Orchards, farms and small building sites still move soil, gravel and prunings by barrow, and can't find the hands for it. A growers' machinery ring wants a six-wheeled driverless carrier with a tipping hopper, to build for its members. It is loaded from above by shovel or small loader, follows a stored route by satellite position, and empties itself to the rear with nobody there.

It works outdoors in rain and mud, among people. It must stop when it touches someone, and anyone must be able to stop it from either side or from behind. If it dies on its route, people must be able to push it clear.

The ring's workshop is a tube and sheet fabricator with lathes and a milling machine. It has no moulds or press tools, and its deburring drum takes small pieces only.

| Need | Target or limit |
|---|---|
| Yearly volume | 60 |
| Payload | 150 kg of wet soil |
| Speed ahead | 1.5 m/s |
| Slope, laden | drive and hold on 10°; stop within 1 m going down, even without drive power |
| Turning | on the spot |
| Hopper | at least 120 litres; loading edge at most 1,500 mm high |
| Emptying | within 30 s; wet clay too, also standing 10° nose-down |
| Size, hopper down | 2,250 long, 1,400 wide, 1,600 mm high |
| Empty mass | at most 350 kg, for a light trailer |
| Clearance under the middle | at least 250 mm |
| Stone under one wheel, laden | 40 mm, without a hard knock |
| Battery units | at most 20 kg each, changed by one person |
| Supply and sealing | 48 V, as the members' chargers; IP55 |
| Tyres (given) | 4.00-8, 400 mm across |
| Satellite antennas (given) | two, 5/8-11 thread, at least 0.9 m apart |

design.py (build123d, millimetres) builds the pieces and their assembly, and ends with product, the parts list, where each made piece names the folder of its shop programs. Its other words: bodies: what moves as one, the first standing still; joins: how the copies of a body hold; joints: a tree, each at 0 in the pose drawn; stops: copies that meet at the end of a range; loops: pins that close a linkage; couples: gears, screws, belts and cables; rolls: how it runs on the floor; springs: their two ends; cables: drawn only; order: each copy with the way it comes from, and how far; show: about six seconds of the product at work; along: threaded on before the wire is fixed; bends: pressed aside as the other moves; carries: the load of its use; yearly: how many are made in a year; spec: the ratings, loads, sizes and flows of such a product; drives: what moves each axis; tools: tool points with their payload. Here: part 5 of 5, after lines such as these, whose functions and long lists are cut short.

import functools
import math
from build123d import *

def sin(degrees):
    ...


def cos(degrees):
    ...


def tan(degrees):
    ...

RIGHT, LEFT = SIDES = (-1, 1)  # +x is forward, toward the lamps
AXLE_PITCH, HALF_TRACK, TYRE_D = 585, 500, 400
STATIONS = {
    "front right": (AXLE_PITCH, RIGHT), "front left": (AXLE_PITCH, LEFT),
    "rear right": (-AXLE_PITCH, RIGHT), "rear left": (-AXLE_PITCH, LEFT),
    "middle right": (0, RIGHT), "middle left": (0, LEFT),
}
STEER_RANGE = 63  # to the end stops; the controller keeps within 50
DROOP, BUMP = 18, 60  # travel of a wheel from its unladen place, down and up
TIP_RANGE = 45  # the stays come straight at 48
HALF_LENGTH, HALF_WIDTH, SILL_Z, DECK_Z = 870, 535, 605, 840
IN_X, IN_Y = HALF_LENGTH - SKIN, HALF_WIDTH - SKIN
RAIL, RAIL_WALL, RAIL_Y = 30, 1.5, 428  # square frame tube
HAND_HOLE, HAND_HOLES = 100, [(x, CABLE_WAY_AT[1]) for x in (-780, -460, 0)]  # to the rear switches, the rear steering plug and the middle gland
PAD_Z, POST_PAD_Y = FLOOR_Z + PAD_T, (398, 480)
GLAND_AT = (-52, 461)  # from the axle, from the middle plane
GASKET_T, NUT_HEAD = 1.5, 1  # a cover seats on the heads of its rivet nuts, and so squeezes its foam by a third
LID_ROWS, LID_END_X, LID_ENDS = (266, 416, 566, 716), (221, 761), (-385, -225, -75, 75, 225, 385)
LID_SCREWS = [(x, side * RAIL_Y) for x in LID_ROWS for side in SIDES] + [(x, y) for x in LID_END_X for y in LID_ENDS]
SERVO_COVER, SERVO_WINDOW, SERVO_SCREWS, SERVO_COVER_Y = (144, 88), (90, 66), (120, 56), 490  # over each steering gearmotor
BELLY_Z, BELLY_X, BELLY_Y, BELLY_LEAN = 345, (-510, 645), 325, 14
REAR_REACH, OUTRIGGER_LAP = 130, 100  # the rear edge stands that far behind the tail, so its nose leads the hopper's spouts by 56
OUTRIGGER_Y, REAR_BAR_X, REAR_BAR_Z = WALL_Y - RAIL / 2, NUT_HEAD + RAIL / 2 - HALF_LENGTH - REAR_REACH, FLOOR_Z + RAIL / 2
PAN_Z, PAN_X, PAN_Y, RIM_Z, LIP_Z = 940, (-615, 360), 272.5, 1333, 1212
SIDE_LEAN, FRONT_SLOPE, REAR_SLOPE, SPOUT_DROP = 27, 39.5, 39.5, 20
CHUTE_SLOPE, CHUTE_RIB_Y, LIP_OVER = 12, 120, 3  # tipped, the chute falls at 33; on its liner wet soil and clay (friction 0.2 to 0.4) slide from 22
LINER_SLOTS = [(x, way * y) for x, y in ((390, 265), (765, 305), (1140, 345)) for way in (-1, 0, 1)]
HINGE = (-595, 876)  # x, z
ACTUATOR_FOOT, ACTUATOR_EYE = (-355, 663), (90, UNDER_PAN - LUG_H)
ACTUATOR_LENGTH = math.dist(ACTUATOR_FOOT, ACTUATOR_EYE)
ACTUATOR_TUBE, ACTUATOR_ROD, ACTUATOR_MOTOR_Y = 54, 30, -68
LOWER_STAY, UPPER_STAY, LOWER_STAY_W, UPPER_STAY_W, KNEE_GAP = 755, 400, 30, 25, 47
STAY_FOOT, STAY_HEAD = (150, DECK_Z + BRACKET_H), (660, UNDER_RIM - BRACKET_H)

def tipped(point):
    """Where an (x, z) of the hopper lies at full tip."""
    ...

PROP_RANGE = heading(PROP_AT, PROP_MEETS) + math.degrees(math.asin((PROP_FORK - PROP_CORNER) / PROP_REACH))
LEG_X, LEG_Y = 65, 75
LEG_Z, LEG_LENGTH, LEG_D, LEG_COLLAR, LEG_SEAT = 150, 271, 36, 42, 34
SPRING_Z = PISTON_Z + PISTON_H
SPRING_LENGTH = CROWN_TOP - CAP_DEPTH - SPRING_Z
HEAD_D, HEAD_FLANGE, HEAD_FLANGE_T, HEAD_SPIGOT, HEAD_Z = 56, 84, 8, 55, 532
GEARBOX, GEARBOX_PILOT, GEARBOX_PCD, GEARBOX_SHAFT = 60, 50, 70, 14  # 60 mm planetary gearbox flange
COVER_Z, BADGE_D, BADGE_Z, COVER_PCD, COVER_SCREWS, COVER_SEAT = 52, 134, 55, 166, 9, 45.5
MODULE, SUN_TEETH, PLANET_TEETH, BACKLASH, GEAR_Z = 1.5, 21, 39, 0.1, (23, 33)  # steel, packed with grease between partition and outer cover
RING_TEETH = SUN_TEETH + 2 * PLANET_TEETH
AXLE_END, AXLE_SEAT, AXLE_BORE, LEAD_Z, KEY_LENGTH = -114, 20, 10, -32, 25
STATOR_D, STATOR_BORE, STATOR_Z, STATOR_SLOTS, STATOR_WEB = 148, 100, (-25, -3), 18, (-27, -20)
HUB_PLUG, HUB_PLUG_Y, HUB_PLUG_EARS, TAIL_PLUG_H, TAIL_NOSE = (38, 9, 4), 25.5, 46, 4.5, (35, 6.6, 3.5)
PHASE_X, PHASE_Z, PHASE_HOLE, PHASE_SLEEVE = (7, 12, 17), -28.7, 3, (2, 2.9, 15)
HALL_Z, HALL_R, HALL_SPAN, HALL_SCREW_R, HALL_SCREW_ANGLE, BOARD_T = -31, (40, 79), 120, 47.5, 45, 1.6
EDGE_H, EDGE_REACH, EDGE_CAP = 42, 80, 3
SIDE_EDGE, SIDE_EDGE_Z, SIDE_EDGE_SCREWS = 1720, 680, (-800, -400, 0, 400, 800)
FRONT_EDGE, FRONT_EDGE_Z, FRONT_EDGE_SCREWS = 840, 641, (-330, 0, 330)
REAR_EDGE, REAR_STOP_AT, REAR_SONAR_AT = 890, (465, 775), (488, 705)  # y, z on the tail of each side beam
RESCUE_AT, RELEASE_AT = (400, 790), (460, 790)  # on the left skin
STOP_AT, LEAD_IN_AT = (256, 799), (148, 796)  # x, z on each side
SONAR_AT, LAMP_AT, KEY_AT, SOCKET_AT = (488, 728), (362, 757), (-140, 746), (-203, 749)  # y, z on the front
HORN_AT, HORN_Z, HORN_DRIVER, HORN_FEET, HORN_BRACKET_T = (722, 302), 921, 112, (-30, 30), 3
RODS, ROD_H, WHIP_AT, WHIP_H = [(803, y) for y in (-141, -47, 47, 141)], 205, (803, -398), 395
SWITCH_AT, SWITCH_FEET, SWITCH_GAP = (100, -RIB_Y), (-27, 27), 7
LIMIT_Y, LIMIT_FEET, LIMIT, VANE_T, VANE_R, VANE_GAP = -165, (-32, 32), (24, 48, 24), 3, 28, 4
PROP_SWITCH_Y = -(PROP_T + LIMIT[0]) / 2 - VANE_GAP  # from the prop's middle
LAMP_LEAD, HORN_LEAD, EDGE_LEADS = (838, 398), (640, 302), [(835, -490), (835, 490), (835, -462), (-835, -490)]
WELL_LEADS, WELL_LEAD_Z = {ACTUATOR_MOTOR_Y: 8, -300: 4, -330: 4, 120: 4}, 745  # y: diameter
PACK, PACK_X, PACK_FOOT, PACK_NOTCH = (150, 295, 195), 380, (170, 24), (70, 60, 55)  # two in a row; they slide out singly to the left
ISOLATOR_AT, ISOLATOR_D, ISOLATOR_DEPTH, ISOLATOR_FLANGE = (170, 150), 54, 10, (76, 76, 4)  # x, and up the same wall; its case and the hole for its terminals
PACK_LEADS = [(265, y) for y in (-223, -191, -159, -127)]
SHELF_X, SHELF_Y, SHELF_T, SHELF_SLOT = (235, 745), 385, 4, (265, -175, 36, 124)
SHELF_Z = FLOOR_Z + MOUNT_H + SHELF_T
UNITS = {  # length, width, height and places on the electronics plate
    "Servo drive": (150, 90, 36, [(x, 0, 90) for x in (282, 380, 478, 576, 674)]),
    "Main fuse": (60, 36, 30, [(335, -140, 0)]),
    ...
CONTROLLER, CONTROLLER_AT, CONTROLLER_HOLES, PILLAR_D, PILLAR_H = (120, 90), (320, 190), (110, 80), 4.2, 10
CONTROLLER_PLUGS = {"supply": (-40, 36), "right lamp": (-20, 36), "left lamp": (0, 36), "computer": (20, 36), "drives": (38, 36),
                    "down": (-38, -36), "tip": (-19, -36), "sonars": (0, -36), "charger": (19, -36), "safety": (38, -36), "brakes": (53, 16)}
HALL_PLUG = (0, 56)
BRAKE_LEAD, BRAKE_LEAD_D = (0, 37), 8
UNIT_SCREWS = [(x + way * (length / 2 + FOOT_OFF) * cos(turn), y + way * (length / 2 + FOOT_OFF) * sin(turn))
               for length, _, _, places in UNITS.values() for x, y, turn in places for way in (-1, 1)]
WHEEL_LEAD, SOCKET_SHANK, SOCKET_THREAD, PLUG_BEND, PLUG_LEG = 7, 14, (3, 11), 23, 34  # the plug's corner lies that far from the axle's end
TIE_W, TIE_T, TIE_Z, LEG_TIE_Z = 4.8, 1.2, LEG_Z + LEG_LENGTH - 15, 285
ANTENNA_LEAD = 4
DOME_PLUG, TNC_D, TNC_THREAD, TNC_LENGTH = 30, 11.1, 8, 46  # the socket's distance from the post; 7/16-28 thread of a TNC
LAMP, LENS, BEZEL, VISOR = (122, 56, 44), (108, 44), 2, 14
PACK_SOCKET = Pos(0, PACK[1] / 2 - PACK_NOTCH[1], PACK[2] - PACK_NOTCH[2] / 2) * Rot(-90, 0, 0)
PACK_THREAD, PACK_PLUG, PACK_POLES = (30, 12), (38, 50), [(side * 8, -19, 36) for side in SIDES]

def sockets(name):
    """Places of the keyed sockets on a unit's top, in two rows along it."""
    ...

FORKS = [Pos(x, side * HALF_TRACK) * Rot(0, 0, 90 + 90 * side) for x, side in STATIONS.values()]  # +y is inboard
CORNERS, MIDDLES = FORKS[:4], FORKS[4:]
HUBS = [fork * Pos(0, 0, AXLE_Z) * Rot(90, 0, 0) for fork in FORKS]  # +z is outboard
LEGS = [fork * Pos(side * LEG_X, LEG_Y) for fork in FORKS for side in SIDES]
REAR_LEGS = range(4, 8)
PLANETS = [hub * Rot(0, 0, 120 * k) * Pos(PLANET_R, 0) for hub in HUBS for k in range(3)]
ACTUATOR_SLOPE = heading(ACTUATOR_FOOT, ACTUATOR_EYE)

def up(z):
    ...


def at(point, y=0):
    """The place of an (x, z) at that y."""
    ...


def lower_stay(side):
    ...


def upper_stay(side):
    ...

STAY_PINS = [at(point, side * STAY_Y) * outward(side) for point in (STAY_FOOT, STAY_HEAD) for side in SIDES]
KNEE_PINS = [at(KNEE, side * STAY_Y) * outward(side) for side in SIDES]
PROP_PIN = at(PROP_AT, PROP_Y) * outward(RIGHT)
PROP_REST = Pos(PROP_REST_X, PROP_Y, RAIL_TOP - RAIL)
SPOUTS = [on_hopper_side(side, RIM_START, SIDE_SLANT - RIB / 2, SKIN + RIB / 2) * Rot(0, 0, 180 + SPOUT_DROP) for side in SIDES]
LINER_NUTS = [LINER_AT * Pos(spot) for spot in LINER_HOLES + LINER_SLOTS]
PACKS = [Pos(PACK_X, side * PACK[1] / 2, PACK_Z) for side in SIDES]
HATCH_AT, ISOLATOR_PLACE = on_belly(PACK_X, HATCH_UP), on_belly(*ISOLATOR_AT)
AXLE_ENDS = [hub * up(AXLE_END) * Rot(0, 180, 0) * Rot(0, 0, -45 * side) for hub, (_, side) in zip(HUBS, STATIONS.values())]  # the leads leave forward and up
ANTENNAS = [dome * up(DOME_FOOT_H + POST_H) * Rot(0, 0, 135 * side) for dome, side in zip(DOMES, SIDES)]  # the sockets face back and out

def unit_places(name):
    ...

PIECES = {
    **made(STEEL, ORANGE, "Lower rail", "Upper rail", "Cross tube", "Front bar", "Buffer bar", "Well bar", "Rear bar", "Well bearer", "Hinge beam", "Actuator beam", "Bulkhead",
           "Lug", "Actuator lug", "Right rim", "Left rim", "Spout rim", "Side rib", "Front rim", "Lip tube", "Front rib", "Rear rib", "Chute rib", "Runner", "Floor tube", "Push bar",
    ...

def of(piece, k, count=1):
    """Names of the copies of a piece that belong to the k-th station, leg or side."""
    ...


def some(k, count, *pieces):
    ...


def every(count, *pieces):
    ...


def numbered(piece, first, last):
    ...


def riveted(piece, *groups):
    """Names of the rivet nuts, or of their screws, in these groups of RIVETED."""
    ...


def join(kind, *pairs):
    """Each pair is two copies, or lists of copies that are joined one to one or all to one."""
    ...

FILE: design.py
def put(names, way=None, travel=60, **more):
    return {"put": [names] if isinstance(names, str) else names, **({"from": list(way), "travel": travel} if way else {}), **more}


def group(name, way, travel, *steps):
    """Builds the steps aside, then brings them in as one."""
    return [{"group": name, "steps": list(steps)}, put("@" + name, way, travel)]


def point(place):
    return list(place.position)


UP, DOWN, FORE, AFT, Y_AXIS = (0, 0, 1), (0, 0, -1), (1, 0, 0), (-1, 0, 0), (0, 1, 0)
HANDS = {RIGHT: "right", LEFT: "left"}
bodies, joins, joints, stops, loops, couples, springs, drives = {"frame": []}, [], [], [], [], [], [], []

# ---- Welded body: MIG, with continuous seams round the bay and the side beams, and stitches elsewhere
# On galvanised sheet the wire is CuSi3, which spares the zinc; the tub's seams then get a bead of seam sealer, which isn't drawn
SKINS, PROP_CHEEKS, TOW_LUGS = ["Right skin-1", "Left skin-1"], every(2, "Prop cheek"), of("Lug", 2, 2)
joins += join("weld", (every(2, "Lower rail", "Cross tube", "Post pad", "Beam wall", "Belly end") + every(4, "Steering pad", "Belly gusset") + every(12, "Bulkhead"), "Floor-1"),
              (every(1, "Bay wall", "Rear panel", "Front panel", "Belly", "Actuator beam") + SKINS, "Floor-1"), (every(2, "Belly end", "Hatch bearer", "Vent baffle") + every(4, "Belly gusset"), "Belly-1"),
              (every(2, "Crown plate", "Post pad"), every(2, "Crown post")), (every(4, "Lug") + ["Rear panel-1"], "Hinge beam-1"), (every(2, "Actuator lug") + PROP_CHEEKS, "Actuator beam-1"),
              (every(2, "Well bearer") + PROP_CHEEKS, "Well bar-1"), (every(2, "Well bearer") + ["Buffer bar-1", "Cross tube-1"], "Bay wall-1"), (every(2, "Stay bracket"), every(2, "Beam top")),
              (every(2, "Well bearer", "Upper rail") + every(1, "Well bar", "Buffer bar"), "Deck-1"), ("Front bar-1", "Front panel-1"), (every(2, "Hatch bearer"), "Battery tray-1"),
              (TOW_LUGS + every(2, "Outrigger"), "Rear bar-1"), (every(2, "Outrigger"), every(2, "Beam wall")), ("Prop rest-1", "Well bearer-2"))
for k, skin in enumerate(SKINS):
    bulkheads = [name for station in range(k, 6, 2) for name in of("Bulkhead", station, 2)]
    pads, tops = [f"Steering pad-{station + 1}" for station in (k, k + 2)], some(k, 1, "Beam top", "Middle top", "Rear top")
    joins += join("weld", (bulkheads + pads + every(2, "Cross tube") + of("Beam wall", k), of("Lower rail", k)), (bulkheads + pads + tops + of("Beam wall", k), skin),
                  (bulkheads + tops + every(1, "Front bar", "Buffer bar", "Front panel") + [skin] + of("Beam wall", k), of("Upper rail", k)),
                  (bulkheads[:4], [pad for pad in pads for _ in SIDES]),
                  (every(1, "Hinge beam", "Actuator beam", "Well bar", "Rear panel") + of("Rear top", k), of("Beam wall", k)))
joins += join("crimp", (every(len(LID_SCREWS), "Spacer nut"), len(LID_ROWS) * every(2, "Upper rail") + [bar for bar in ("Buffer bar-1", "Front bar-1") for _ in LID_ENDS]),
              (riveted("Rivet nut M5", "covers"), [top for top in every(2, "Beam top", "Rear top") for _ in range(4)]), (riveted("Rivet nut M5", "tip switch"), "Hinge beam-1"),
              (riveted("Rivet nut M5", "top spares"), 3 * ["Rear top-1"] + ["Rear top-2"]), (riveted("Rivet nut M5", "reserve battery"), "Rear top-2"), (riveted("Rivet nut M5", "front spares"), SKINS), (riveted("Rivet nut M5", "hatch", "isolator"), "Belly-1"),
              (riveted("Rivet nut M5", "rear edge"), "Rear bar-1"), (every(2, "Rivet nut M10"), "Buffer bar-1"), (riveted("Rivet nut M5", "prop switch"), "Prop rest-1"),
              (every(len(LINER_NUTS), "Liner nut"), "Hopper pan-1"))
joins += join("press", (every(19, "Clinch nut M5"), 5 * ["Right skin-1"] + 5 * ["Left skin-1"] + 3 * ["Front panel-1"] + 4 * ["Bay lid-1"] + 2 * ["Deck-1"]),
              (every(2, "Clinch nut M6"), "Battery tray-1"), (numbered("Clinch nut M6", 3, 6), "Floor-1"), (every(4, "Pillar"), "Electronics plate-1"),
              (every(4, "Bar cap"), 2 * ["Rear bar-1"] + every(2, "Outrigger")), (every(2, "Spout cap"), every(2, "Spout rim")))
joins += join("snap", (every(4, "Sonar"), SKINS), (every(5, "Large grommet"), 4 * ["Floor-1"] + ["Bay wall-1"]), (every(2, "Lid grommet"), "Bay lid-1"),
              (every(11, "Small grommet"), SKINS + 2 * ["Front panel-1"] + 3 * ["Bay wall-1"] + 4 * ["Floor-1"]), (every(4, "Drain valve"), "Floor-1"),
              (every(6, "Blanking plug"), every(2, "Beam wall")))
joins += join("glue", (every(2, "Battery pad"), ["Battery tray-1", "Battery strap-1"]), (every(12, "Edge guard"), every(12, "Bulkhead")),
              (every(8, "Edge cap"), [edge for edge in ("Side edge-1", "Side edge-2", "Front edge-1", "Rear edge-1") for _ in SIDES]))

# ---- Hopper, actuator and stays
bodies["hopper"] = (every(1, "Hopper pan", "Right rim", "Left rim", "Front rim", "Lip tube", "Push bar", "Prop bar", "Switch vane", "Chute liner", "Liner strip")
                    + every(len(LINER_NUTS), "Liner nut", "Liner screw") + every(len(LINER_SLOTS), "Liner washer") + every(2, "Floor tube", "Spout cap")
                    + every(2, "Hopper side", "Spout rim", "Side rib", "Front rib", "Rear rib", "Chute rib", "Runner", "Hinge eye", "Hinge bush", "Dome plate", "Dome foot", "Dome post",
                            "Dome screw", "Satellite antenna", "Antenna plug") + some(1, 2, "Stay bracket", "Stay pin", "Circlip 16") + every(2, "Push lug") + ["Hinge pin-4", "Circlip 20-4"])
bodies["actuator"], bodies["actuator rod"], bodies["prop"] = ["Actuator-1"], every(1, "Actuator rod", "Rod eye", "Eye nut"), ["Prop-1"]
RIMS = ["Right rim-1", "Left rim-1"]
joins += join("weld", (every(2, "Hopper side", "Front rib", "Chute rib", "Runner") + ["Floor tube-2"] + every(1, "Front rim", "Lip tube"), "Hopper pan-1"),
              (RIMS + every(2, "Spout rim", "Side rib", "Runner", "Dome plate"), every(2, "Hopper side")), (every(2, "Spout rim", "Side rib", "Dome plate") + of("Stay bracket", 1, 2), RIMS),
              (RIMS + every(2, "Front rib"), "Front rim-1"), (every(2, "Rear rib", "Chute rib"), "Lip tube-1"), (every(2, "Front rib", "Rear rib", "Hinge eye"), every(2, "Runner")),
              *[(every(2, "Floor tube") + every(1, "Push bar", "Prop bar"), runner) for runner in every(2, "Runner")], (every(2, "Push lug"), "Push bar-1"),
              (every(2, "Chute rib"), "Floor tube-2"), ("Switch vane-1", "Floor tube-1"))
joins += join("press", (every(2, "Hinge bush"), every(2, "Hinge eye")), (every(4, "Hinge pin") + ["Prop pin-1"], ["Lug-1", "Lug-4", "Actuator lug-2", "Push lug-2", PROP_CHEEKS[0]]),
              (every(4, "Stay pin"), every(4, "Stay bracket")), (every(2, "Knee pin"), ["Knee cheek-1", "Knee cheek-4"]))
joins += join("snap", (every(5, "Circlip 20"), every(4, "Hinge pin") + ["Prop pin-1"]), (every(6, "Circlip 16"), every(4, "Stay pin") + every(2, "Knee pin")))
STROKE = round(math.dist(ACTUATOR_FOOT, tipped(ACTUATOR_EYE)) - ACTUATOR_LENGTH, 1)
joints += [
    {"name": "tip", "type": "hinge", "on": "frame", "moves": "hopper", "at": point(at(HINGE)), "axis": [0, -1, 0]},
    {"name": "actuator swing", "type": "hinge", "on": "frame", "moves": "actuator", "at": point(at(ACTUATOR_FOOT)), "axis": [0, -1, 0]},
    {"name": "lift", "type": "slide", "on": "actuator", "moves": "actuator rod", "at": point(at(ACTUATOR_EYE)), "axis": [cos(ACTUATOR_SLOPE), 0, sin(ACTUATOR_SLOPE)], "range": [0, STROKE]},
    {"name": "prop", "type": "hinge", "on": "frame", "moves": "prop", "at": point(PROP_PIN), "axis": [0, -1, 0], "range": [0, round(PROP_RANGE, 1)], "after": {"lift": STROKE},
     "holds_by": "hand"},
]
stops += [{"joint": "prop", "at": 0, "between": ["Prop-1", "Prop rest-1"]}, {"joint": "prop", "at": round(PROP_RANGE, 1), "between": ["Prop-1", "Prop bar-1"]}]
bends = [[f"Buffer-{k}", f"Runner-{k}"] for k in (1, 2)]
loops.append({"between": ["actuator rod", "hopper"], "at": point(at(ACTUATOR_EYE)), "axis": Y_AXIS})
drives.append({"joint": "lift", "by": ["Actuator-1", "Actuator rod-1"], "rated": 6000, "peak": 6000, "speed": 10, "brake": True})
for k, side in enumerate(SIDES):
    lower, upper = f"{HANDS[side]} lower stay", f"{HANDS[side]} upper stay"
    bodies[lower] = some(k, 1, "Lower stay", "Stay sleeve", "Knee pin") + of("Knee cheek", k, 2) + of("Circlip 16", k + 4)
    bodies[upper] = some(k, 1, "Upper stay", "Knee sleeve", "Stay tie") + of("Stay sleeve", k + 2)
    joins += join("weld", (of("Knee cheek", k, 2), of("Lower stay", k))) + join("tie", (of("Stay tie", k), of("Upper stay", k)))
    joins += join("press", (of("Stay sleeve", k), of("Lower stay", k)), (of("Knee sleeve", k) + of("Stay sleeve", k + 2), of("Upper stay", k)))
    joints += [{"name": f"{HANDS[side]} stay", "type": "hinge", "on": "frame", "moves": lower, "at": point(STAY_PINS[k]), "axis": Y_AXIS},
               {"name": f"{HANDS[side]} knee", "type": "hinge", "on": lower, "moves": upper, "at": point(KNEE_PINS[k]), "axis": Y_AXIS}]
    loops.append({"between": [upper, "hopper"], "at": point(STAY_PINS[k + 2]), "axis": Y_AXIS})


# ---- The six wheel stations
def travel_ring(leg):
    return of("Travel ring", REAR_LEGS.index(leg)) if leg in REAR_LEGS else []


for k, name in enumerate(STATIONS):
    steered = k < len(CORNERS)
    fork, slider, wheel, rotor = f"{name} fork" if steered else "frame", f"{name} slider", f"{name} wheel", f"{name} rotor"
    crown = of("Steering crown", k) if steered else of("Middle crown", k - len(CORNERS))
    if steered:
        bodies[fork] = (crown + some(k, 1, "Steering shaft", "Stem", "Lock nut", "Stem key", "Stem washer", "Stem screw")
                        + some(k, 2, "Head bearing inner", "Fork tube", "Fork cap", "Tube plug", "Fork spring"))
        joins += join("press", (of("Head bearing inner", 2 * k), of("Stem", k)), (of("Head bearing outer", k, 2), of("Head tube", k)))
        stops += [{"joint": f"{name} steering", "at": way * STEER_RANGE, "between": crown + of("Head tube", k)} for way in (-1, 1)]
        joints.append({"name": f"{name} steering", "type": "hinge", "on": "frame", "moves": fork, "at": point(FORKS[k] * up(HEAD_Z)), "axis": UP, "range": [-STEER_RANGE, STEER_RANGE]})
        drives.append({"joint": f"{name} steering", "by": some(k, 1, "Steering gearmotor", "Steering shaft"), "rated": 28, "peak": 56, "speed": 180, "brake": False})
    bodies[slider] = (some(k, 2, "Damper rod", "Fork leg", "Guide bush", "Fork seal", "Seal clip", "Foot washer", "Foot screw", "Pinch screw", "Rotor bearing inner", "Stop ring")
                      + some(k, 1, "Axle bridge", "Axle sleeve", "Axle", "Axle key", "Axle washer", "Axle nut", "Axle socket", "Wheel plug", "Cable tie", "Leg tie", "Stator carrier",
                             "Stator dowel", "Stator", "Winding", "Hall board", "Hub connector", "Tail plug", "Brake", "Planet carrier", "Hub bearing inner", "End bearing inner")
                      + some(k, 3, "Phase sleeve", "Brake screw", "Planet pin", "Planet bearing inner") + of("Board screw", k, 4) + of("Rebound buffer", k, 2))
    bodies[wheel] = (some(k, 1, "Rim", "Rim flange", "Tyre", "Valve", "Ring gear", "Inner cover", "Outer cover", "Hub bearing outer", "End bearing outer", "Hub seal", "Inner O-ring",
                          "Outer O-ring", "Hub partition", "Grease seal") + of("Shield screw", k, 3) + of("Rim screw", k, 6) + of("Cover screw", k, COVER_SCREWS))
    bodies[rotor] = some(k, 1, "Rotor hub", "Sun", "Rotor cup", "Magnet ring", "Brake disc") + of("Rotor bearing outer", k, 2) + of("Rotor screw", k, 3)
    joins += join("press", (of("Fork tube", k, 2), crown), (some(k, 2, "Guide bush", "Fork seal"), of("Fork leg", k, 2)),
                  (some(k, 2, "Rebound buffer", "Stop ring"), of("Damper rod", k, 2)),
                  (some(k, 1, "Stator carrier", "Planet carrier"), of("Axle", k)), (of("Stator dowel", k), of("Stator carrier", k)), (of("Axle sleeve", k), of("Axle bridge", k)),
                  (of("Rotor bearing outer", k, 2) + of("Sun", k), of("Rotor hub", k)), (of("Planet pin", k, 3), of("Planet carrier", k)),
                  (of("Planet bearing inner", k, 3), of("Planet pin", k, 3)), (of("Planet bearing outer", k, 3), of("Planet", k, 3)),
                  (some(k, 1, "Hub bearing outer", "Hub seal"), of("Inner cover", k)), (of("End bearing outer", k), of("Outer cover", k)), (of("Tyre", k), of("Rim", k)),
                  (of("Grease seal", k), of("Hub partition", k)))
    joins += join("clamp", (of("Fork leg", k, 2), of("Axle bridge", k))) + join("snap", (of("Seal clip", k, 2), of("Fork leg", k, 2)), (of("Tail plug", k), of("Hub connector", k)))
    joins += join("tie", (of("Cable tie", k), of("Fork leg", 2 * k + k % 2)), (of("Leg tie", k), of("Fork leg", 2 * k + 1 - k % 2)))
    joins += join("glue", (of("Magnet ring", k), of("Rotor cup", k)), (of("Stator", k) + of("Phase sleeve", k, 3), of("Stator carrier", k)), (of("Hub partition", k), of("Rim", k)),
                  (some(k, 1, "Axle socket", "Hub bearing inner", "End bearing inner") + of("Rotor bearing inner", k, 2), of("Axle", k)))
    joints += [
        {"name": f"{name} suspension", "type": "slide", "on": fork, "moves": slider, "at": point(FORKS[k] * Pos(0, LEG_Y, LEG_Z + LEG_LENGTH)), "axis": UP, "range": [-DROOP, BUMP]},
        {"name": wheel, "type": "hinge", "on": slider, "moves": wheel, "at": point(HUBS[k]), "axis": Y_AXIS},
        {"name": rotor, "type": "hinge", "on": slider, "moves": rotor, "at": point(HUBS[k]), "axis": Y_AXIS},
    ]
    stops += [{"joint": f"{name} suspension", "at": -DROOP, "between": [f"Rebound buffer-{2 * k + 1}", f"Tube plug-{2 * k + 1}"]},
              {"joint": f"{name} suspension", "at": BUMP, "between": [f"Stop ring-{2 * k + 1}", f"Tube plug-{2 * k + 1}"]}]
    springs += [{"copy": f"Fork spring-{n + 1}", "from": [slider, point(LEGS[n] * up(SPRING_Z))], "to": [fork, point(LEGS[n] * up(SPRING_Z + SPRING_LENGTH))]} for n in (2 * k, 2 * k + 1)]
    for n in (2 * k, 2 * k + 1):
        for ring in travel_ring(n):
            bodies[fork].append(ring)
            joins += join("press", (ring, of("Fork tube", n)))
            bends += [[ring, copy] for copy in some(n, 1, "Fork seal", "Guide bush")]
    for n in range(3 * k, 3 * k + 3):
        planet = f"{name} planet {n % 3 + 1}"
        bodies[planet] = some(n, 1, "Planet", "Planet bearing outer")
        joints.append({"name": planet, "type": "hinge", "on": slider, "moves": planet, "at": point(PLANETS[n] * up(sum(GEAR_Z) / 2)), "axis": Y_AXIS})
        couples.append({"follows": planet, "drive": wheel, "ratio": RING_TEETH / PLANET_TEETH, "between": of("Planet", n) + of("Ring gear", k)})
    couples.append({"follows": rotor, "drive": f"{name} planet 1", "ratio": -PLANET_TEETH / SUN_TEETH, "between": of("Sun", k) + of("Planet", 3 * k)})
    drives.append({"joint": wheel, "by": some(k, 1, "Stator", "Magnet ring"), "rated": 40, "peak": 80, "speed": 430, "brake": True})


# ================================================================ Order of assembly
def bearing(name, k):
    return some(k, 1, f"{name} bearing inner", f"{name} bearing outer")


def wheel_steps(k, out, inward):
    planets = [step for n in range(3 * k, 3 * k + 3) for step in group(f"planet {n + 1}", inward, 30, put(of("Planet", n)), put(bearing("Planet", n), inward, 20), put(of("Planet pin", n), inward, 30))]
    return [
        put(of("Axle", k)), put(of("Axle socket", k), inward, 20),
        *group(f"stator {k + 1}", out, 100, put(of("Stator carrier", k)), put(of("Stator dowel", k), inward, 15), put(of("Phase sleeve", k, 3), UP, 25),
               put(some(k, 1, "Stator", "Winding"), out, 40), put(some(k, 1, "Brake", "Brake disc"), out, 30), put(of("Brake screw", k, 3), inward, 25),
               put(some(k, 1, "Hall board", "Hub connector"), inward, 20), put(of("Board screw", k, 4), inward, 15)),
        put(of("Tail plug", k), inward, 20),
        *group(f"rotor hub {k + 1}", out, 90, put(of("Rotor hub", k)), put(of("Sun", k), out, 20), put(bearing("Rotor", 2 * k + 1), inward, 25), put(bearing("Rotor", 2 * k), inward, 20)),
        *group(f"rotor cup {k + 1}", out, 90, put(of("Rotor cup", k)), put(of("Magnet ring", k), inward, 35)), put(of("Rotor screw", k, 3), out, 60),
        *group(f"inner cover {k + 1}", inward, 90, put(of("Inner cover", k)), put(bearing("Hub", k), out, 30), put(of("Hub seal", k), inward, 15), put(of("Inner O-ring", k), out, 12)),
        *group(f"rim {k + 1}", out, 110, put(of("Rim", k)), put(of("Hub partition", k), out, 35), put(of("Grease seal", k), out, 15), put(of("Valve", k), out, 15)),
        put(of("Shield screw", k, 3), inward, 25), put(of("Ring gear", k), out, 45),
        *group(f"carrier {k + 1}", out, 45, put(of("Planet carrier", k)), *planets),
        *group(f"outer cover {k + 1}", out, 30, put(of("Outer cover", k)), put(bearing("End", k), inward, 25), put(of("Outer O-ring", k), inward, 10)),
        put(of("Cover screw", k, COVER_SCREWS), out, 50), put(of("Tyre", k), inward, 170), put(of("Rim flange", k), inward, 90), put(of("Rim screw", k, 6), inward, 25),
        put(of("Axle key", k), UP, 10),
    ]


def leg_steps(n):
    """The oil goes in from above, once the foot is sealed and before the spring."""
    rod = group(f"rod {n + 1}", DOWN, 70, put(of("Damper rod", n)), put(of("Rebound buffer", n), DOWN, 110), put(of("Tube plug", n), DOWN, 80),
                put(of("Stop ring", n), DOWN, 15))
    return [*group(f"tube {n + 1}", DOWN, 40, put(of("Fork tube", n)), *[put(ring, UP, 90) for ring in travel_ring(n)], *rod),
            *group(f"leg {n + 1}", DOWN, 240, put(of("Fork leg", n)), put(of("Guide bush", n), UP, 105), put(of("Fork seal", n), UP, 15), put(of("Seal clip", n), UP, 10)),
            put(of("Foot washer", n), DOWN, 45), put(of("Foot screw", n), DOWN, 65), put(of("Fork spring", n), UP, 230), put(of("Fork cap", n), UP, 30)]


def station_steps(k, side):
    out, inward, steered = (0, side, 0), (0, -side, 0), k < len(CORNERS)
    crown = of("Steering crown", k) if steered else of("Middle crown", k - len(CORNERS))
    bridge = group(f"bridge {k + 1}", DOWN, 90, put(of("Axle bridge", k)), put(of("Axle sleeve", k), out, 40))
    fork = group(f"fork {k + 1}", DOWN, 60, put(crown), *leg_steps(2 * k), *leg_steps(2 * k + 1), *bridge, put(of("Pinch screw", k, 2), inward, 40))
    wheel = [*group(f"wheel {k + 1}", out, 70, *wheel_steps(k, out, inward)), put(of("Axle washer", k), inward, 40), put(of("Axle nut", k), inward, 35),
             put(of("Wheel plug", k), inward, 12), put(some(k, 1, "Cable tie", "Leg tie"), in_place="tied")]
    if not steered:
        return [*fork, put(of("Crown screw", k - len(CORNERS), 4) + of("Tube screw", k - len(CORNERS), 2), out, 60), *wheel]
    head = group(f"head {k + 1}", DOWN, 50, put(of("Head tube", k)), put(bearing("Head", 2 * k), DOWN, 25), put(of("Stem", k), DOWN, 90), put(bearing("Head", 2 * k + 1), UP, 35),
                 put(of("Lock nut", k), UP, 20), put(of("Stem key", k), inward, 6))
    return [put(some(k, 1, "Steering gearmotor", "Steering shaft"), path=[[0, 0, 4.5], [0, -side * (HALF_TRACK - SERVO_COVER_Y), 0], [0, 0, 270]]), *head, put(of("Head screw", k, 4), DOWN, 35), *fork,
            put(of("Stem washer", k), DOWN, 15), put(of("Stem screw", k), DOWN, 35), *wheel]


def both(piece, travel, way=1, first=0):
    """One copy on each side, each from its own side (way 1) or from the middle (way -1)."""
    return [put(of(piece, first + k), (0, way * side, 0), travel) for k, side in enumerate(SIDES)]


def pinned(pin, clip, side):
    return [put(pin, (0, side, 0), 70), put(clip, (0, -side, 0), 10)]


def off_side(side):
    return 0, side * cos(SIDE_LEAN), -sin(SIDE_LEAN)


OFF_FRONT, OFF_REAR = (sin(FRONT_SLOPE), 0, -cos(FRONT_SLOPE)), (-sin(REAR_SLOPE), 0, -cos(REAR_SLOPE))
OFF_HATCH, OFF_CHUTE = Vector(0, cos(BELLY_LEAN), -sin(BELLY_LEAN)), (sin(CHUTE_SLOPE), 0, cos(CHUTE_SLOPE))
ALONG_ROD = Vector(cos(ACTUATOR_SLOPE), 0, sin(ACTUATOR_SLOPE))
order = [
    put("Floor-1"), put(numbered("Clinch nut M6", 3, 6), DOWN, 10), put(every(2, "Lower rail"), UP), put(every(2, "Cross tube") + every(4, "Steering pad"), UP), put(every(12, "Bulkhead"), UP),
    put(every(2, "Upper rail"), UP), *both("Beam wall", 60, -1), put(every(1, "Buffer bar", "Front bar"), UP), put("Bay wall-1", UP, 240), put("Actuator beam-1", UP, 240),
    put(["Hinge beam-1", "Well bar-1"], UP, 80), put(every(2, "Well bearer"), UP), put(every(4, "Lug") + every(2, "Actuator lug"), UP), put("Rear panel-1", AFT),
    put(PROP_CHEEKS, path=[[100, 0, 0], [0, 0, 240]]), put("Prop rest-1", path=[[0, -80, 0], [0, 0, 60]]),
    *group("right skin", (0, -1, 0), 140, put("Right skin-1"), put(every(5, "Clinch nut M5"), Y_AXIS, 10)),
    *group("left skin", Y_AXIS, 140, put("Left skin-1"), put(of("Clinch nut M5", 1, 5), (0, -1, 0), 10)),
    *both("Outrigger", 60, -1), put("Rear bar-1", AFT), put(TOW_LUGS, DOWN),
    *group("front panel", FORE, 110, put("Front panel-1"), put(numbered("Clinch nut M5", 11, 13), AFT, 10)),
    put(every(2, "Beam top", "Rear top"), UP, 20), put(every(2, "Middle top"), UP, 20), put(every(2, "Stay bracket"), UP, 20), *group("deck", UP, 20, put("Deck-1"), put(numbered("Clinch nut M5", 18, 19), DOWN, 10)),
    put(every(2, "Post pad"), DOWN, 20),
    *[step for k, side in enumerate(SIDES) for step in group(f"{HANDS[side]} post", DOWN, 40, put(of("Crown post", k)), put(of("Crown plate", k), (0, -side, 0), 20))],
    *group("belly", DOWN, 60, put("Belly-1"), put(every(2, "Belly end", "Hatch bearer", "Vent baffle"), UP, 270),
           *group("tray", UP, 250, put("Battery tray-1"), put(every(2, "Clinch nut M6"), DOWN, 10))), *both("Belly gusset", 130), *both("Belly gusset", 130, first=2),
    put(riveted("Rivet nut M5", "covers", "tip switch", "prop switch", "top spares", "reserve battery") + every(len(LID_SCREWS), "Spacer nut") + every(2, "Rivet nut M10"), UP, 25),
    put(riveted("Rivet nut M5", "front spares"), FORE, 25), put(riveted("Rivet nut M5", "rear edge"), AFT, 25), put(riveted("Rivet nut M5", "hatch", "isolator"), OFF_HATCH, 25),
    put(every(6, "Gland") + numbered("Small grommet", 8, 11), DOWN, 20), *both("Small grommet", 15), put(every(12, "Edge guard"), in_place="wound"),
    put(numbered("Small grommet", 3, 4) + every(4, "Large grommet", "Drain valve"), UP, 15), put(numbered("Small grommet", 5, 7) + ["Large grommet-5"], AFT, 15),
    put(every(4, "Rod antenna") + ["Whip antenna-1"], UP, 20), put(every(4, "Antenna nut") + ["Whip nut-1"], path=[[0, 0, -60], [-120, 0, 0], [0, 0, 150]]),
    put(every(2, "Lamp", "Lamp lens")[::2], FORE, 25), put(every(2, "Lamp", "Lamp lens")[1::2], FORE, 25), put(["Charge socket-1", "Socket cap-1"], FORE, 40),
    put(["Key switch-1"] + every(2, "Sonar"), FORE, 45), put(some(1, 2, "Sonar", "Stop button"), AFT, 25), put(["Rescue socket-1", "Release button-1"], Y_AXIS, 30),
    put(every(4, "Lamp screw") + every(2, "Panel nut"), path=[[-170, 0, 0], [0, 0, 180]]), put(of("Panel nut", 1, 2), path=[[0, -160, 0], [0, 0, 90]]), *both("Stop button", 25),
    *[put(of("Stop contacts", k), path=[[0, -side * 16, 0], [0, 0, -30], [0, -side * 130, 0], [0, 0, 150]]) for k, side in enumerate(SIDES)],
    *[put(of("Stop contacts", k + 2), path=[[68, 0, 0], [0, 0, -50], [0, -side * 100, 0], [-120, 0, 0]]) for k, side in enumerate(SIDES)],
    *[step for k, (_, side) in enumerate(STATIONS.values()) for step in station_steps(k, side)],
    put("Isolator-1", OFF_HATCH, 30), put(riveted("Lid screw", "isolator"), OFF_HATCH, 20),
    put("Battery pad-1", path=[[0, 20, 0], [0, 0, 60], [0, 700, 0]]),
    *[step for k in range(2) for step in (put(of("Battery", k), Y_AXIS, 700 - k * PACK[1]), put(of("Battery plug", k), Y_AXIS, 450 - k * PACK[1]))],
    *group("strap", Y_AXIS, 60, put("Battery strap-1"), put("Battery pad-2", (0, -1, 0), 10)), put(every(2, "Bay screw"), path=[[0, 0, 40], [0, 60, 0]]),
    put("Hatch gasket-1", OFF_HATCH, 20), put("Battery hatch-1", OFF_HATCH, 20), put(riveted("Lid screw", "hatch"), OFF_HATCH, 20), put(every(4, "Rubber mount"), UP, 20),
    *group("electronics", UP, 230, put("Electronics plate-1"), put(every(4, "Pillar"), DOWN, 20), put([copy for name, sizes in UNITS.items() for copy in every(len(sizes[3]), name)], UP, 20),
           put(every(len(UNIT_SCREWS), "Unit screw"), UP, 20), put("Controller board-1", UP, 20), put(of("Board screw", len(HUBS), 4), UP, 15)),
    put(numbered("Bay screw", 3, 6), UP, 20), *[step for k in range(len(HAND_HOLES)) for step in both("Blanking plug", 15, -1, 2 * k)],
    put("Prop-1", UP, 60), *pinned("Prop pin-1", "Circlip 20-5", RIGHT),
    put(["Bay gasket-1"] + every(4, "Servo gasket"), UP, 20), put(every(4, "Servo cover"), UP, 20),
    *group("lid", UP, 20, put("Bay lid-1"), put(numbered("Clinch nut M5", 14, 17), DOWN, 10), put(every(2, "Lid grommet", "Horn bracket"), UP, 15),
           put(numbered("Fitting screw", 14, 17), UP, 15), put(every(2, "Horn"), UP, 100), put(every(4, "Horn screw")[::2], (0, -1, 0), 20), put(every(4, "Horn screw")[1::2], Y_AXIS, 20)),
    put(every(2, "Buffer") + every(1, "Down switch", "Tip switch", "Prop switch", "Reserve battery"), UP, 30),
    put(riveted("Lid screw", "lid", "covers", "tip switch", "prop switch", "top spares", "reserve battery") + numbered("Fitting screw", 18, 19), UP, 20), put(riveted("Lid screw", "front spares"), FORE, 20),
    *group("actuator", (cos(ACTUATOR_SLOPE + 40), 0, sin(ACTUATOR_SLOPE + 40)), 280, put(["Actuator-1", "Actuator rod-1"]),
           *group("rod eye", ALONG_ROD, 40, put("Rod eye-1"), put("Eye nut-1", -ALONG_ROD, 45))),
    *[put(name, path=[[0, way * 70, 0], [0, 0, 40], [-70, 0, 0], [0, 0, 220]]) for name, way in (("Hinge pin-3", LEFT), ("Circlip 20-3", RIGHT))],
    *group("hopper", UP, 100, put("Hopper pan-1"), *[put(of("Hopper side", k), off_side(side)) for k, side in enumerate(SIDES)], put(every(2, "Runner", "Chute rib"), DOWN),
           put(every(2, "Floor tube") + every(1, "Push bar", "Prop bar"), DOWN), put(every(2, "Front rib"), OFF_FRONT), put(every(2, "Rear rib"), OFF_REAR),
           *[step for k, side in enumerate(SIDES) for step in (put(RIMS[k], off_side(side)), put(some(k, 1, "Spout rim", "Side rib"), off_side(side)),
                                                                put(of("Dome plate", k) + of("Stay bracket", k + 2), (0, side, 0)))],
           put("Front rim-1", OFF_FRONT), put("Lip tube-1", OFF_REAR), put(every(2, "Hinge eye", "Push lug") + ["Switch vane-1"], DOWN), *both("Hinge bush", 35),
           *[put(of("Spout cap", k), Plane(spout).x_dir, 20) for k, spout in enumerate(SPOUTS)], put(every(len(LINER_NUTS), "Liner nut"), OFF_CHUTE, 25),
           put("Chute liner-1", OFF_CHUTE, 420), put(every(len(LINER_SLOTS), "Liner washer") + ["Liner strip-1"], OFF_CHUTE, 420), put(every(len(LINER_NUTS), "Liner screw"), OFF_CHUTE, 20)),
    *pinned("Hinge pin-1", "Circlip 20-1", RIGHT), *pinned("Hinge pin-2", "Circlip 20-2", LEFT), *pinned("Hinge pin-4", "Circlip 20-4", LEFT),
    *[step for k, side in enumerate(SIDES) for step in (
        *group(f"{HANDS[side]} lower stay", UP, 60, put(of("Lower stay", k)), put(f"Knee cheek-{2 * k + 1}", (0, -1, 0), 20), put(f"Knee cheek-{2 * k + 2}", Y_AXIS, 20),
               put(of("Stay sleeve", k), Y_AXIS, 50)),
        *pinned(of("Stay pin", k), of("Circlip 16", k), side),
        *group(f"{HANDS[side]} upper stay", FORE, 300, put(of("Upper stay", k)), put(of("Knee sleeve", k) + of("Stay sleeve", k + 2), Y_AXIS, 50)),
        *pinned(of("Stay pin", k + 2), of("Circlip 16", k + 2), side), *pinned(of("Knee pin", k), of("Circlip 16", k + 4), side))],
    *both("Dome foot", 90), put(every(2, "Dome post"), UP, 20), put(every(2, "Dome screw"), DOWN, 40), put(every(2, "Satellite antenna"), UP, 25),
    put(every(2, "Antenna plug"), DOWN, 12), put(every(2, "Stay tie"), in_place="tied"),
    *both("Side edge rail", 20), put("Front edge rail-1", FORE, 20), put(every(5, "Fitting screw"), (0, -1, 0), 20), put(of("Fitting screw", 1, 5), Y_AXIS, 20),
    put(numbered("Fitting screw", 11, 13), FORE, 20), put("Rear edge rail-1", AFT, 20), put(riveted("Lid screw", "rear edge"), AFT, 20), *both("Bar cap", 20), put(of("Bar cap", 1, 2), FORE, 20),
    put(every(2, "Side edge"), FORE, SIDE_EDGE + 20), put(["Front edge-1", "Rear edge-1"], Y_AXIS, REAR_EDGE + 20),
    put(["Edge cap-1", "Edge cap-4"], AFT, 10), put(["Edge cap-2", "Edge cap-3"], FORE, 10), put(["Edge cap-5", "Edge cap-8"], Y_AXIS, 10), put(["Edge cap-6", "Edge cap-7"], (0, -1, 0), 10),
]


# ================================================================ Cables
# 48 V, 100 A peak (the drives limit it): two packs, each with a 60 A fuse and a plug -> isolator -> main fuse 100 A -> two contactors in series -> fuse block, all in 16 mm2.
#     Five ways of 30 A (4 mm2) feed the dual servo drives, one of 20 A (2.5 mm2) the brake chopper, and one of 10 A (1.5 mm2) the actuator drive.
#     Drives 1, 2 and 4 feed the rear, middle and front wheel motors (8 A, 17 A peak each; the lead holds three phases, six cores for the Hall board and two for the brake).
#     Drives 3 and 5 feed the rear and front steering servos (5 A, 10 A peak; the lead holds phases and encoder). The actuator takes 4 A (motor, limits, pot).
# 48 V, live: main fuse -> 16 mm2 -> a way of 10 A (1.5 mm2) to the converter, and one of 20 A (2.5 mm2) to the charge relay. The key switch wakes the converter and resets the safety relay.
#     Only a charger's pilot closes the charge relay, so the socket is dead without one; its interlock contact then keeps the safety relay off, and tells the controller.
# 24 V, 8 A: converter -> safety relay -> both contactor coils, logic and safe torque off of all six drives, and the brake rail -> brake relay -> wheel drives' terminals -> six brakes of 0.8 A.
#     The controller's brake output draws the brake relay, through the ready contacts of the three wheel drives, only once the motors hold and only to travel.
#     So the brakes are on while the machine waits, is loaded or tips, and they close on a drive's fault, on 50 ms of silence on the CAN bus and on the controller's watchdog.
#     Four stop buttons, four edges (an input each), sonar unit, key switch and release button end on the safety relay, which is also on the CAN bus.
#     On a trip the drives brake within 0.03 s while the brakes close; torque and contactors go off at standstill, or after 1 s. The chopper takes what the motors generate.
#     It watches the wheels' speed: 1.5 m/s only ahead and with the sonars' 2 m field clear, else 0.15 m/s. The computer keeps to slopes of 10 degrees, and reverses only with the hopper down.
#     Laden (450 kg) and down such a slope the stops take 0.6 m and 10 mm; on the brakes alone (0.1 s to close) 0.83 m and 48 of an edge's 61 mm.
#     With an edge still pressed, a reset by key or radio allows 0.1 m/s away from that edge only. While the release button is held, a further output opens the brakes
#     from the machine's own packs, whatever edges and stop buttons say, with the torque off and up to 0.3 m/s, so that it can be pushed clear.
# 24 V from the reserve battery (5 A, for the brakes only) or from outside (10 A), for a dead machine: the rescue socket draws the rescue relay, which parts brake rail and actuator from their sources.
#     The brakes then open for as long as the release button is held, and the socket's other two poles run the actuator, which lifts the hopper off the bay's lid.
# 12 V, 12 A: converter -> computer, receiver (5 V to the domes), router, amplifier (horns), sonar unit and controller (lamps, brake relay, down and tip switches).
#     The prop switch ends on the actuator drive: unless it sees the stowed prop, the drive creeps and limits its current to 2 kN.
# Each lead but the packs' is drawn as one cable that holds all its cores
def lead(d, *way, finish="black rubber"):
    """A cable along corner points, each rounded to four diameters. A body's name says what the points after it are fast to."""
    body, corners = "frame", []
    for item in way:
        if isinstance(item, str):
            body = item
        else:
            corners.append((body, item.position if isinstance(item, Location) else Vector(item)))
    runs = [b - a for (_, a), (_, b) in zip(corners, corners[1:])]
    wanted = [0, *(4 * d * tan(a.get_angle(b) / 2) for a, b in zip(runs, runs[1:])), 0]
    room = [0.96 * run.length / max(a + b, 0.96 * run.length) for run, a, b in zip(runs, wanted, wanted[1:])]
    through = [(*corners[0], runs[0])]
    for k, (body, corner) in enumerate(corners[1:-1]):
        cut = wanted[k + 1] * min(room[k:k + 2])
        through += [(body, corner - runs[k].normalized() * cut, runs[k]), (body, corner + runs[k + 1].normalized() * cut, runs[k + 1])]
    through.append((*corners[-1], runs[-1]))
    return {"d": d, "finish": finish, "through": [[body, [round(v, 2) for v in spot], [round(v, 4) for v in run.normalized()]] for body, spot, run in through]}


FREE_SOCKETS = {f"{name}-{k + 1}": [(place * Pos(spot)).position for spot in sockets(name)] for name in UNITS for k, place in enumerate(unit_places(name))}
FREE_SOCKETS.update({name: [Vector(CONTROLLER_AT[0] + x, CONTROLLER_AT[1] + y, SHELF_Z - SHELF_T + PILLAR_H + BOARD_T)] for name, (x, y) in CONTROLLER_PLUGS.items()})


def into(name, last):
    """From the last point, level, to the nearest free socket of a unit or the controller, and down into it."""
    free = FREE_SOCKETS[name]
    free.sort(key=lambda spot: (spot - Vector(last)).length)
    spot = free.pop(0)
    return last, (spot.X, spot.Y, Vector(last).Z), spot


def link(d, first, second, z, finish="black rubber"):
    """Between two units, at that height."""
    middle = sum(FREE_SOCKETS[first], Vector()) / len(FREE_SOCKETS[first]), sum(FREE_SOCKETS[second], Vector()) / len(FREE_SOCKETS[second])
    (_, *a), (_, *b) = [into(name, (other.X, other.Y, z)) for name, other in ((first, middle[1]), (second, middle[0]))]
    return lead(d, *a[::-1], *b, finish=finish)


def star(d, source, finish, heights):
    """From one unit to each of several, at its height."""
    return [link(d, source, name, z, finish) for name, z in heights.items()]


def chain(d, names, finish, heights):
    """From each unit to the next, at these heights in turn."""
    return [link(d, a, b, z, finish) for a, b, z in zip(names, names[1:], heights)]


RED, BLUE, GREY, YELLOW = "red plastic", "blue plastic", "grey plastic", "yellow plastic"
cables = []

# ---- Power and signals in the bay
for k, pack in enumerate(PACKS):
    for n, (pole, name, finish) in enumerate(zip(PACK_POLES, ("Fuse block-1", "Main fuse-1"), ("black rubber", RED))):
        top, hole, level = (pack * PACK_SOCKET * Pos(pole)).position, PACK_LEADS[2 * n + k], 440 + 20 * k + 10 * n
        down = 80 + 40 * k if finish == RED else 200 + 12 * k
        way = [top, (top.X, top.Y, 585 + 9 * n), (down, top.Y, 585 + 9 * n)]
        onward = [(*hole, level), *into(name, (*hole, 720))]
        if finish == RED:
            (near, back), (near_out, back_out) = [[ISOLATOR_PLACE * Pos(22 * k - 11, y, NUT_HEAD - ISOLATOR_DEPTH - off) for off in (0, 90)] for y in (11, -11)]
            cables += [lead(8, *way, back, near, finish=RED), lead(8, near_out, back_out, (back_out.position.X, hole[1], level), *onward, finish=RED)]
        else:
            cables.append(lead(8, *way, (down, top.Y, level), (down, hole[1], level), *onward))
cables += chain(8, ["Main fuse-1", "Contactor-1", "Contactor-2", "Fuse block-1"], RED, (726, 726, 726)) + [link(8, "Main fuse-1", "Fuse block-1", 704, RED)]
cables += star(10, "Fuse block-1", RED, dict(zip(every(5, "Servo drive"), (714, 710, 744, 710, 720))))
cables += star(8, "Fuse block-1", RED, {"Brake chopper-1": 716, "Charge relay-1": 710}) + star(7, "Fuse block-1", RED, {"Actuator drive-1": 702, "Converter-1": 702})
cables += star(4, "Converter-1", BLUE, {"supply": 762, "Computer-1": 702, "Receiver-1": 704, "Router-1": 736, "Amplifier-1": 732, "Sonar unit-1": 724, "Safety relay-1": 722})
DRIVES = [*every(5, "Servo drive")[::-1], "Actuator drive-1"]
cables += chain(4, ["drives", *DRIVES, "Safety relay-1"], GREY, (700, 700, 700, 700, 706, 718, 744))  # CAN
cables += chain(4, ["Safety relay-1", *DRIVES], YELLOW, (726, 700, 700, 700, 706, 704))  # safe torque off
WHEEL_DRIVES = ["Servo drive-4", "Servo drive-2", "Servo drive-1"]
cables += chain(5, ["Safety relay-1", "Brake relay-1", "Rescue relay-1", *WHEEL_DRIVES], BLUE, (802, 696, 700, 708, 700))  # brake rail
cables += chain(4, ["brakes", "Brake relay-1", *WHEEL_DRIVES], GREY, (722, 692, 690, 690))  # the brake relay's coil, and the ready contacts in series with it
cables.append(link(5, "Safety relay-1", "Rescue relay-1", 758, BLUE))  # release from the machine's own packs
cables += star(4, "Safety relay-1", YELLOW, {"Contactor-1": 728, "Contactor-2": 722, "Charge relay-1": 722, "Sonar unit-1": 760, "safety": 728})
cables += star(4, "Computer-1", GREY, {"computer": 702, "Receiver-1": 702, "Router-1": 702, "Amplifier-1": 702})
cables += [link(4, "Sonar unit-1", "sonars", 792, GREY), link(4, "Charge relay-1", "charger", 742, GREY), link(8, "Actuator drive-1", "Rescue relay-1", 714)]

# ---- Wheels and steering
for k, (name, (x, side)) in enumerate(STATIONS.items()):
    def beside(forward, inboard, z):
        return x + forward, side * (HALF_TRACK - inboard), z

    slider, gland = f"{name} slider", (GLAND_AT[0], HALF_TRACK - GLAND_AT[1])
    drive, entry, height = {AXLE_PITCH: (4, x + GLAND_AT[0], 738), 0: (2, 375, 734), -AXLE_PITCH: (1, 300, 756)}[x]
    along = [] if x > 0 else [beside(*gland, height)]
    pins = AXLE_END + SOCKET_SHANK
    front, rear = [(way * LEG_X, LEG_Y + (d + WHEEL_LEAD) / 2) for way, d in ((1, LEG_D), (-1, LEG_COLLAR))]
    rise = ([AXLE_ENDS[k] * Pos(0, z, PLUG_BEND) for z in (PLUG_LEG, 55)] + [beside(*front, z) for z in (LEG_TIE_Z - 17, LEG_TIE_Z + 35)]
            + [beside(*rear, z) for z in (TIE_Z - 40, TIE_Z + 45)])
    loop = ([beside(-120, 95, 485), beside(-112, 50, 565), beside(-108, -15, 565), beside(gland[0], -15, 545), beside(*gland, 545)] if x
            else [beside(-175, 85, 455), beside(-185, 55, 535), beside(*gland, 540)])
    cables.append(lead(WHEEL_LEAD, slider, *rise, "frame", *loop, *along, *into(f"Servo drive-{drive}", (entry, side * GLAND_AT[1], height))))
    near, far = HUB_PLUG_Y - HUB_PLUG[1] / 2, HUB_PLUG_Y + HUB_PLUG[1] / 2
    cores = [(finish, way) for hand, across, finish in zip((-1, 0, 1), PHASE_X, (YELLOW, "green plastic", BLUE)) for way in (  # phases
        [(2.2 * hand, -2.4, pins), (2.2 * hand, -2.4, LEAD_Z), (2.2 * hand, near, LEAD_Z)], [(across, far, PHASE_Z), (across, 57, PHASE_Z)])]
    cores += [(GREY, [(1.2 * hand, 0, pins), (1.2 * hand, 0, LEAD_Z - 2), (1.2 * hand, near, LEAD_Z - 2)]) for hand in (-1, 1)]  # Hall board and brake
    cores += [(GREY, [(-6, far, LEAD_Z + 2), (-4, far + 7, LEAD_Z - 2.5), (0, HALL_PLUG[1] - 6, LEAD_Z - 2), (*HALL_PLUG, HALL_Z - BOARD_T)]),
              (GREY, [(0, far, LEAD_Z + 2), (*BRAKE_LEAD, LEAD_Z + 2), (*BRAKE_LEAD, STATOR_WEB[1])])]
    cables += [lead(2, slider, *[HUBS[k] * Pos(spot) for spot in way], finish=finish) for finish, way in cores]
    if x:
        socket, turn = math.copysign(AXLE_PITCH - GEARBOX / 2 - 10, x), 470 if x > 0 else 420
        cables.append(lead(6, (socket, side * HALF_TRACK, PAD_Z + 140), *into(f"Servo drive-{5 if x > 0 else 3}", (turn, side * HALF_TRACK, PAD_Z + 140))))

# ---- Antennas, horns, lamps, edges and switches
BEAM_WAY = 447  # the rear leads pass inboard of the steering gearmotors
for k, side in enumerate(SIDES):
    def on_stay(along, z=0, off=(LOWER_STAY_W + ANTENNA_LEAD + 1) / 2):
        return lower_stay(side) * Pos(along, off, z)

    plug = (ANTENNAS[k] * Pos(DOME_PLUG, 0, -TNC_LENGTH)).position
    if side == RIGHT:  # hangs free to the lower stay
        down = [(650, -500, 1060), (565, -452, 872), "right lower stay", on_stay(675, -38), on_stay(675, 10), on_stay(80, 10), (180, -452, STAY_FOOT[1]), "frame", (100, -452, STAY_FOOT[1])]
    else:  # follows both stays, and passes the knee over its pin
        close = (UPPER_STAY_W + ANTENNA_LEAD) / 2
        down = [*(upper_stay(side) * Pos(spot) for spot in ((UPPER_STAY - 20, 50), (UPPER_STAY - 100, close), (100, close), (20, 50))),
                "left lower stay", on_stay(LOWER_STAY - 40, off=50), on_stay(LOWER_STAY - 130), on_stay(80), on_stay(30, off=40), "frame"]
    cables.append(lead(ANTENNA_LEAD, "hopper", plug, plug - Vector(0, 0, 14), (735, side * 562, 1285), f"{HANDS[side]} upper stay", *down, (95, side * 560, 885),
                       (LEAD_IN_AT[0], side * 580, LEAD_IN_AT[1]), (LEAD_IN_AT[0], side * 470, LEAD_IN_AT[1]), (225, side * 460, 778), *into("Receiver-1", (240, side * 380, 778))))
    x, y = HORN_LEAD[0], side * HORN_LEAD[1]
    cables.append(lead(4, (HORN_AT[0] - 42, y, HORN_Z), (x, y, HORN_Z), *into("Amplifier-1", (x, y, 796))))
    x, y = LAMP_LEAD[0], side * LAMP_LEAD[1]
    cables.append(lead(4, (HALF_LENGTH + 24, y, LAMP_AT[1] + LAMP[1] / 2), (HALF_LENGTH + 14, y, DECK_Z + 22), (x, y, DECK_Z + 22), *into(f"{HANDS[side]} lamp", (x, y, 782))))
    x, y = EDGE_LEADS[k]
    cables.append(lead(4, (x, side * (HALF_WIDTH + 20), SIDE_EDGE_Z - EDGE_H / 2), (x, side * (HALF_WIDTH + 20), 575), (x, y, 575), (x, y, 690), (800, side * 400, 690),
                       *into("Safety relay-1", (770, side * 340, 724))))
    cables.append(lead(4, (HALF_LENGTH - 20, side * SONAR_AT[0], SONAR_AT[1]), (780, side * SONAR_AT[0], SONAR_AT[1]), *into("Sonar unit-1", (720, side * 390, 728))))
    cables.append(lead(5, (STOP_AT[0], side * (IN_Y - 42), STOP_AT[1]), *into("Safety relay-1", (STOP_AT[0], side * 390, STOP_AT[1]))))
    cables.append(lead(5, (42 - IN_X, side * REAR_STOP_AT[0], REAR_STOP_AT[1]), (-790, side * REAR_STOP_AT[0], REAR_STOP_AT[1]), (-700, side * BEAM_WAY, 766), (290, side * BEAM_WAY, 766),
                       *into("Safety relay-1", (350, side * 380, 794))))
    cables.append(lead(4, (20 - HALF_LENGTH, side * REAR_SONAR_AT[0], REAR_SONAR_AT[1]), (-790, side * REAR_SONAR_AT[0], REAR_SONAR_AT[1]), (-700, side * BEAM_WAY, 700),
                       (230, side * BEAM_WAY, 700), *into("Sonar unit-1", (240, side * 340, 704))))
x, y = EDGE_LEADS[2]
cables.append(lead(4, (HALF_LENGTH + 20, -400, FRONT_EDGE_Z - EDGE_H / 2), (HALF_LENGTH + 20, -410, 560), (x, y, 545), (x, y, 675), (800, -390, 675), *into("Safety relay-1", (770, -320, 734))))
x, y = EDGE_LEADS[3]
tail = (-HALF_LENGTH - REAR_REACH - 20, -RAIL_Y)
cables.append(lead(4, (*tail, REAR_BAR_Z - EDGE_H / 2), (*tail, 580), (-HALF_LENGTH - 20, -RAIL_Y, 580), (x, y, 580), (x, y, 686), (-700, -BEAM_WAY, 686), (400, -BEAM_WAY, 686),
                   *into("Safety relay-1", (480, -390, 760))))
cables += [lead(d, (x, HALF_WIDTH - 26, z), *into("Rescue relay-1", (x, 390, z))) for d, (x, z) in ((8, RESCUE_AT), (5, (RELEASE_AT[0] + 3, RELEASE_AT[1])))]
cables.append(lead(4, (RELEASE_AT[0] - 3, HALF_WIDTH - 26, RELEASE_AT[1]), (RELEASE_AT[0] - 3, 390, RELEASE_AT[1]), *into("Safety relay-1", (RELEASE_AT[0], 330, 804))))
cables += [lead(3, (x, y, DECK_Z - 12), *into("Router-1", (x, y, 798 - 4 * k))) for k, (x, y) in enumerate(RODS)]
cables.append(lead(3, (*WHIP_AT, DECK_Z - 10), *into("Receiver-1", (*WHIP_AT, 730))))
cables += [lead(4, (HALF_LENGTH - 34, KEY_AT[0], z), *into(name, (760, KEY_AT[0], z))) for name, z in (("Converter-1", KEY_AT[1] + 3), ("Safety relay-1", KEY_AT[1] - 3))]
cables.append(lead(8, (HALF_LENGTH - 26, *SOCKET_AT), (800, *SOCKET_AT), *into("Charge relay-1", (760, SOCKET_AT[0], 758))))
lift_y, down_y, tip_y, prop_y = WELL_LEADS
switch = PROP_REST * Pos(LIMIT[1] / 2, PROP_SWITCH_Y, 15)
cables.append(lead(4, switch, switch * Pos(60, 0), (70, prop_y, WELL_LEAD_Z), (205, prop_y, WELL_LEAD_Z), *into("Actuator drive-1", (235, prop_y - 20, 771))))
cables.append(lead(4, (SWITCH_AT[0] - 20, SWITCH_AT[1], 890), (15, SWITCH_AT[1], 895), (0, down_y + 10, 830), (30, down_y, WELL_LEAD_Z), *into("down", (215, down_y, WELL_LEAD_Z))))
cables.append(lead(4, (HINGE[0] + 12, LIMIT_Y, DECK_Z + 10), (-545, LIMIT_Y, DECK_Z + 10), (-530, -200, 700), (-100, tip_y, 700), (60, tip_y, WELL_LEAD_Z), *into("tip", (225, tip_y, WELL_LEAD_Z))))
case = at(ACTUATOR_FOOT) * Rot(0, -ACTUATOR_SLOPE, 0) * Pos(70, ACTUATOR_MOTOR_Y - 38)
cables.append(lead(8, "actuator", case, case * Pos(0, -50), "frame", (-180, -190, 625), (-40, -130, 625), (60, lift_y, WELL_LEAD_Z), (205, lift_y, WELL_LEAD_Z), *into("Rescue relay-1", (250, lift_y, 784))))

SPIN = math.degrees(math.atan2(AXLE_PITCH, HALF_TRACK))
PAYLOAD = 150
product = {
    "name": "Six-wheeled outdoor tipping carrier (AGV)",
    "yearly": 60,
    "pieces": PIECES,
    "bodies": bodies,
    "joins": joins,
    "joints": joints,
    "stops": stops,
    "loops": loops,
    "couples": couples,
    "springs": springs,
    "bends": bends,
    "drives": drives,
    "rolls": {"along": FORE, "wheels": [[f"{name} wheel", f"Tyre-{k + 1}"] for k, name in enumerate(STATIONS)]},
    "tools": [{"on": "Hopper pan-1", "at": [ACTUATOR_EYE[0], 0, PAN_Z + 135], "payload_kg": PAYLOAD}],
    "carries": [{"on": ["Hopper pan-1"], "newtons": 10 * PAYLOAD}],
    "cables": cables,
    "order": order,
    "show": [
        {"move": {"roll": 900}, "seconds": 1.5},
        {"move": {f"{name} steering": round(-SPIN * side * x / AXLE_PITCH) for name, (x, side) in STATIONS.items() if x}, "seconds": 0.8},
        {"move": {f"{name} steering": 0 for name, (x, _) in STATIONS.items() if x}, "seconds": 0.7},
        {"move": {"lift": STROKE}, "seconds": 1.8},
        {"move": {"lift": 0}, "seconds": 1.2},
    ],
    "spec": {"grams": 265000, "volts": 48, "ip": 55,
             "work": [{"drive": "lift", "by": "motor", "out": "tip", "travel": TIP_RANGE, "newtons": 1300000, "rated": 6000}]},
}
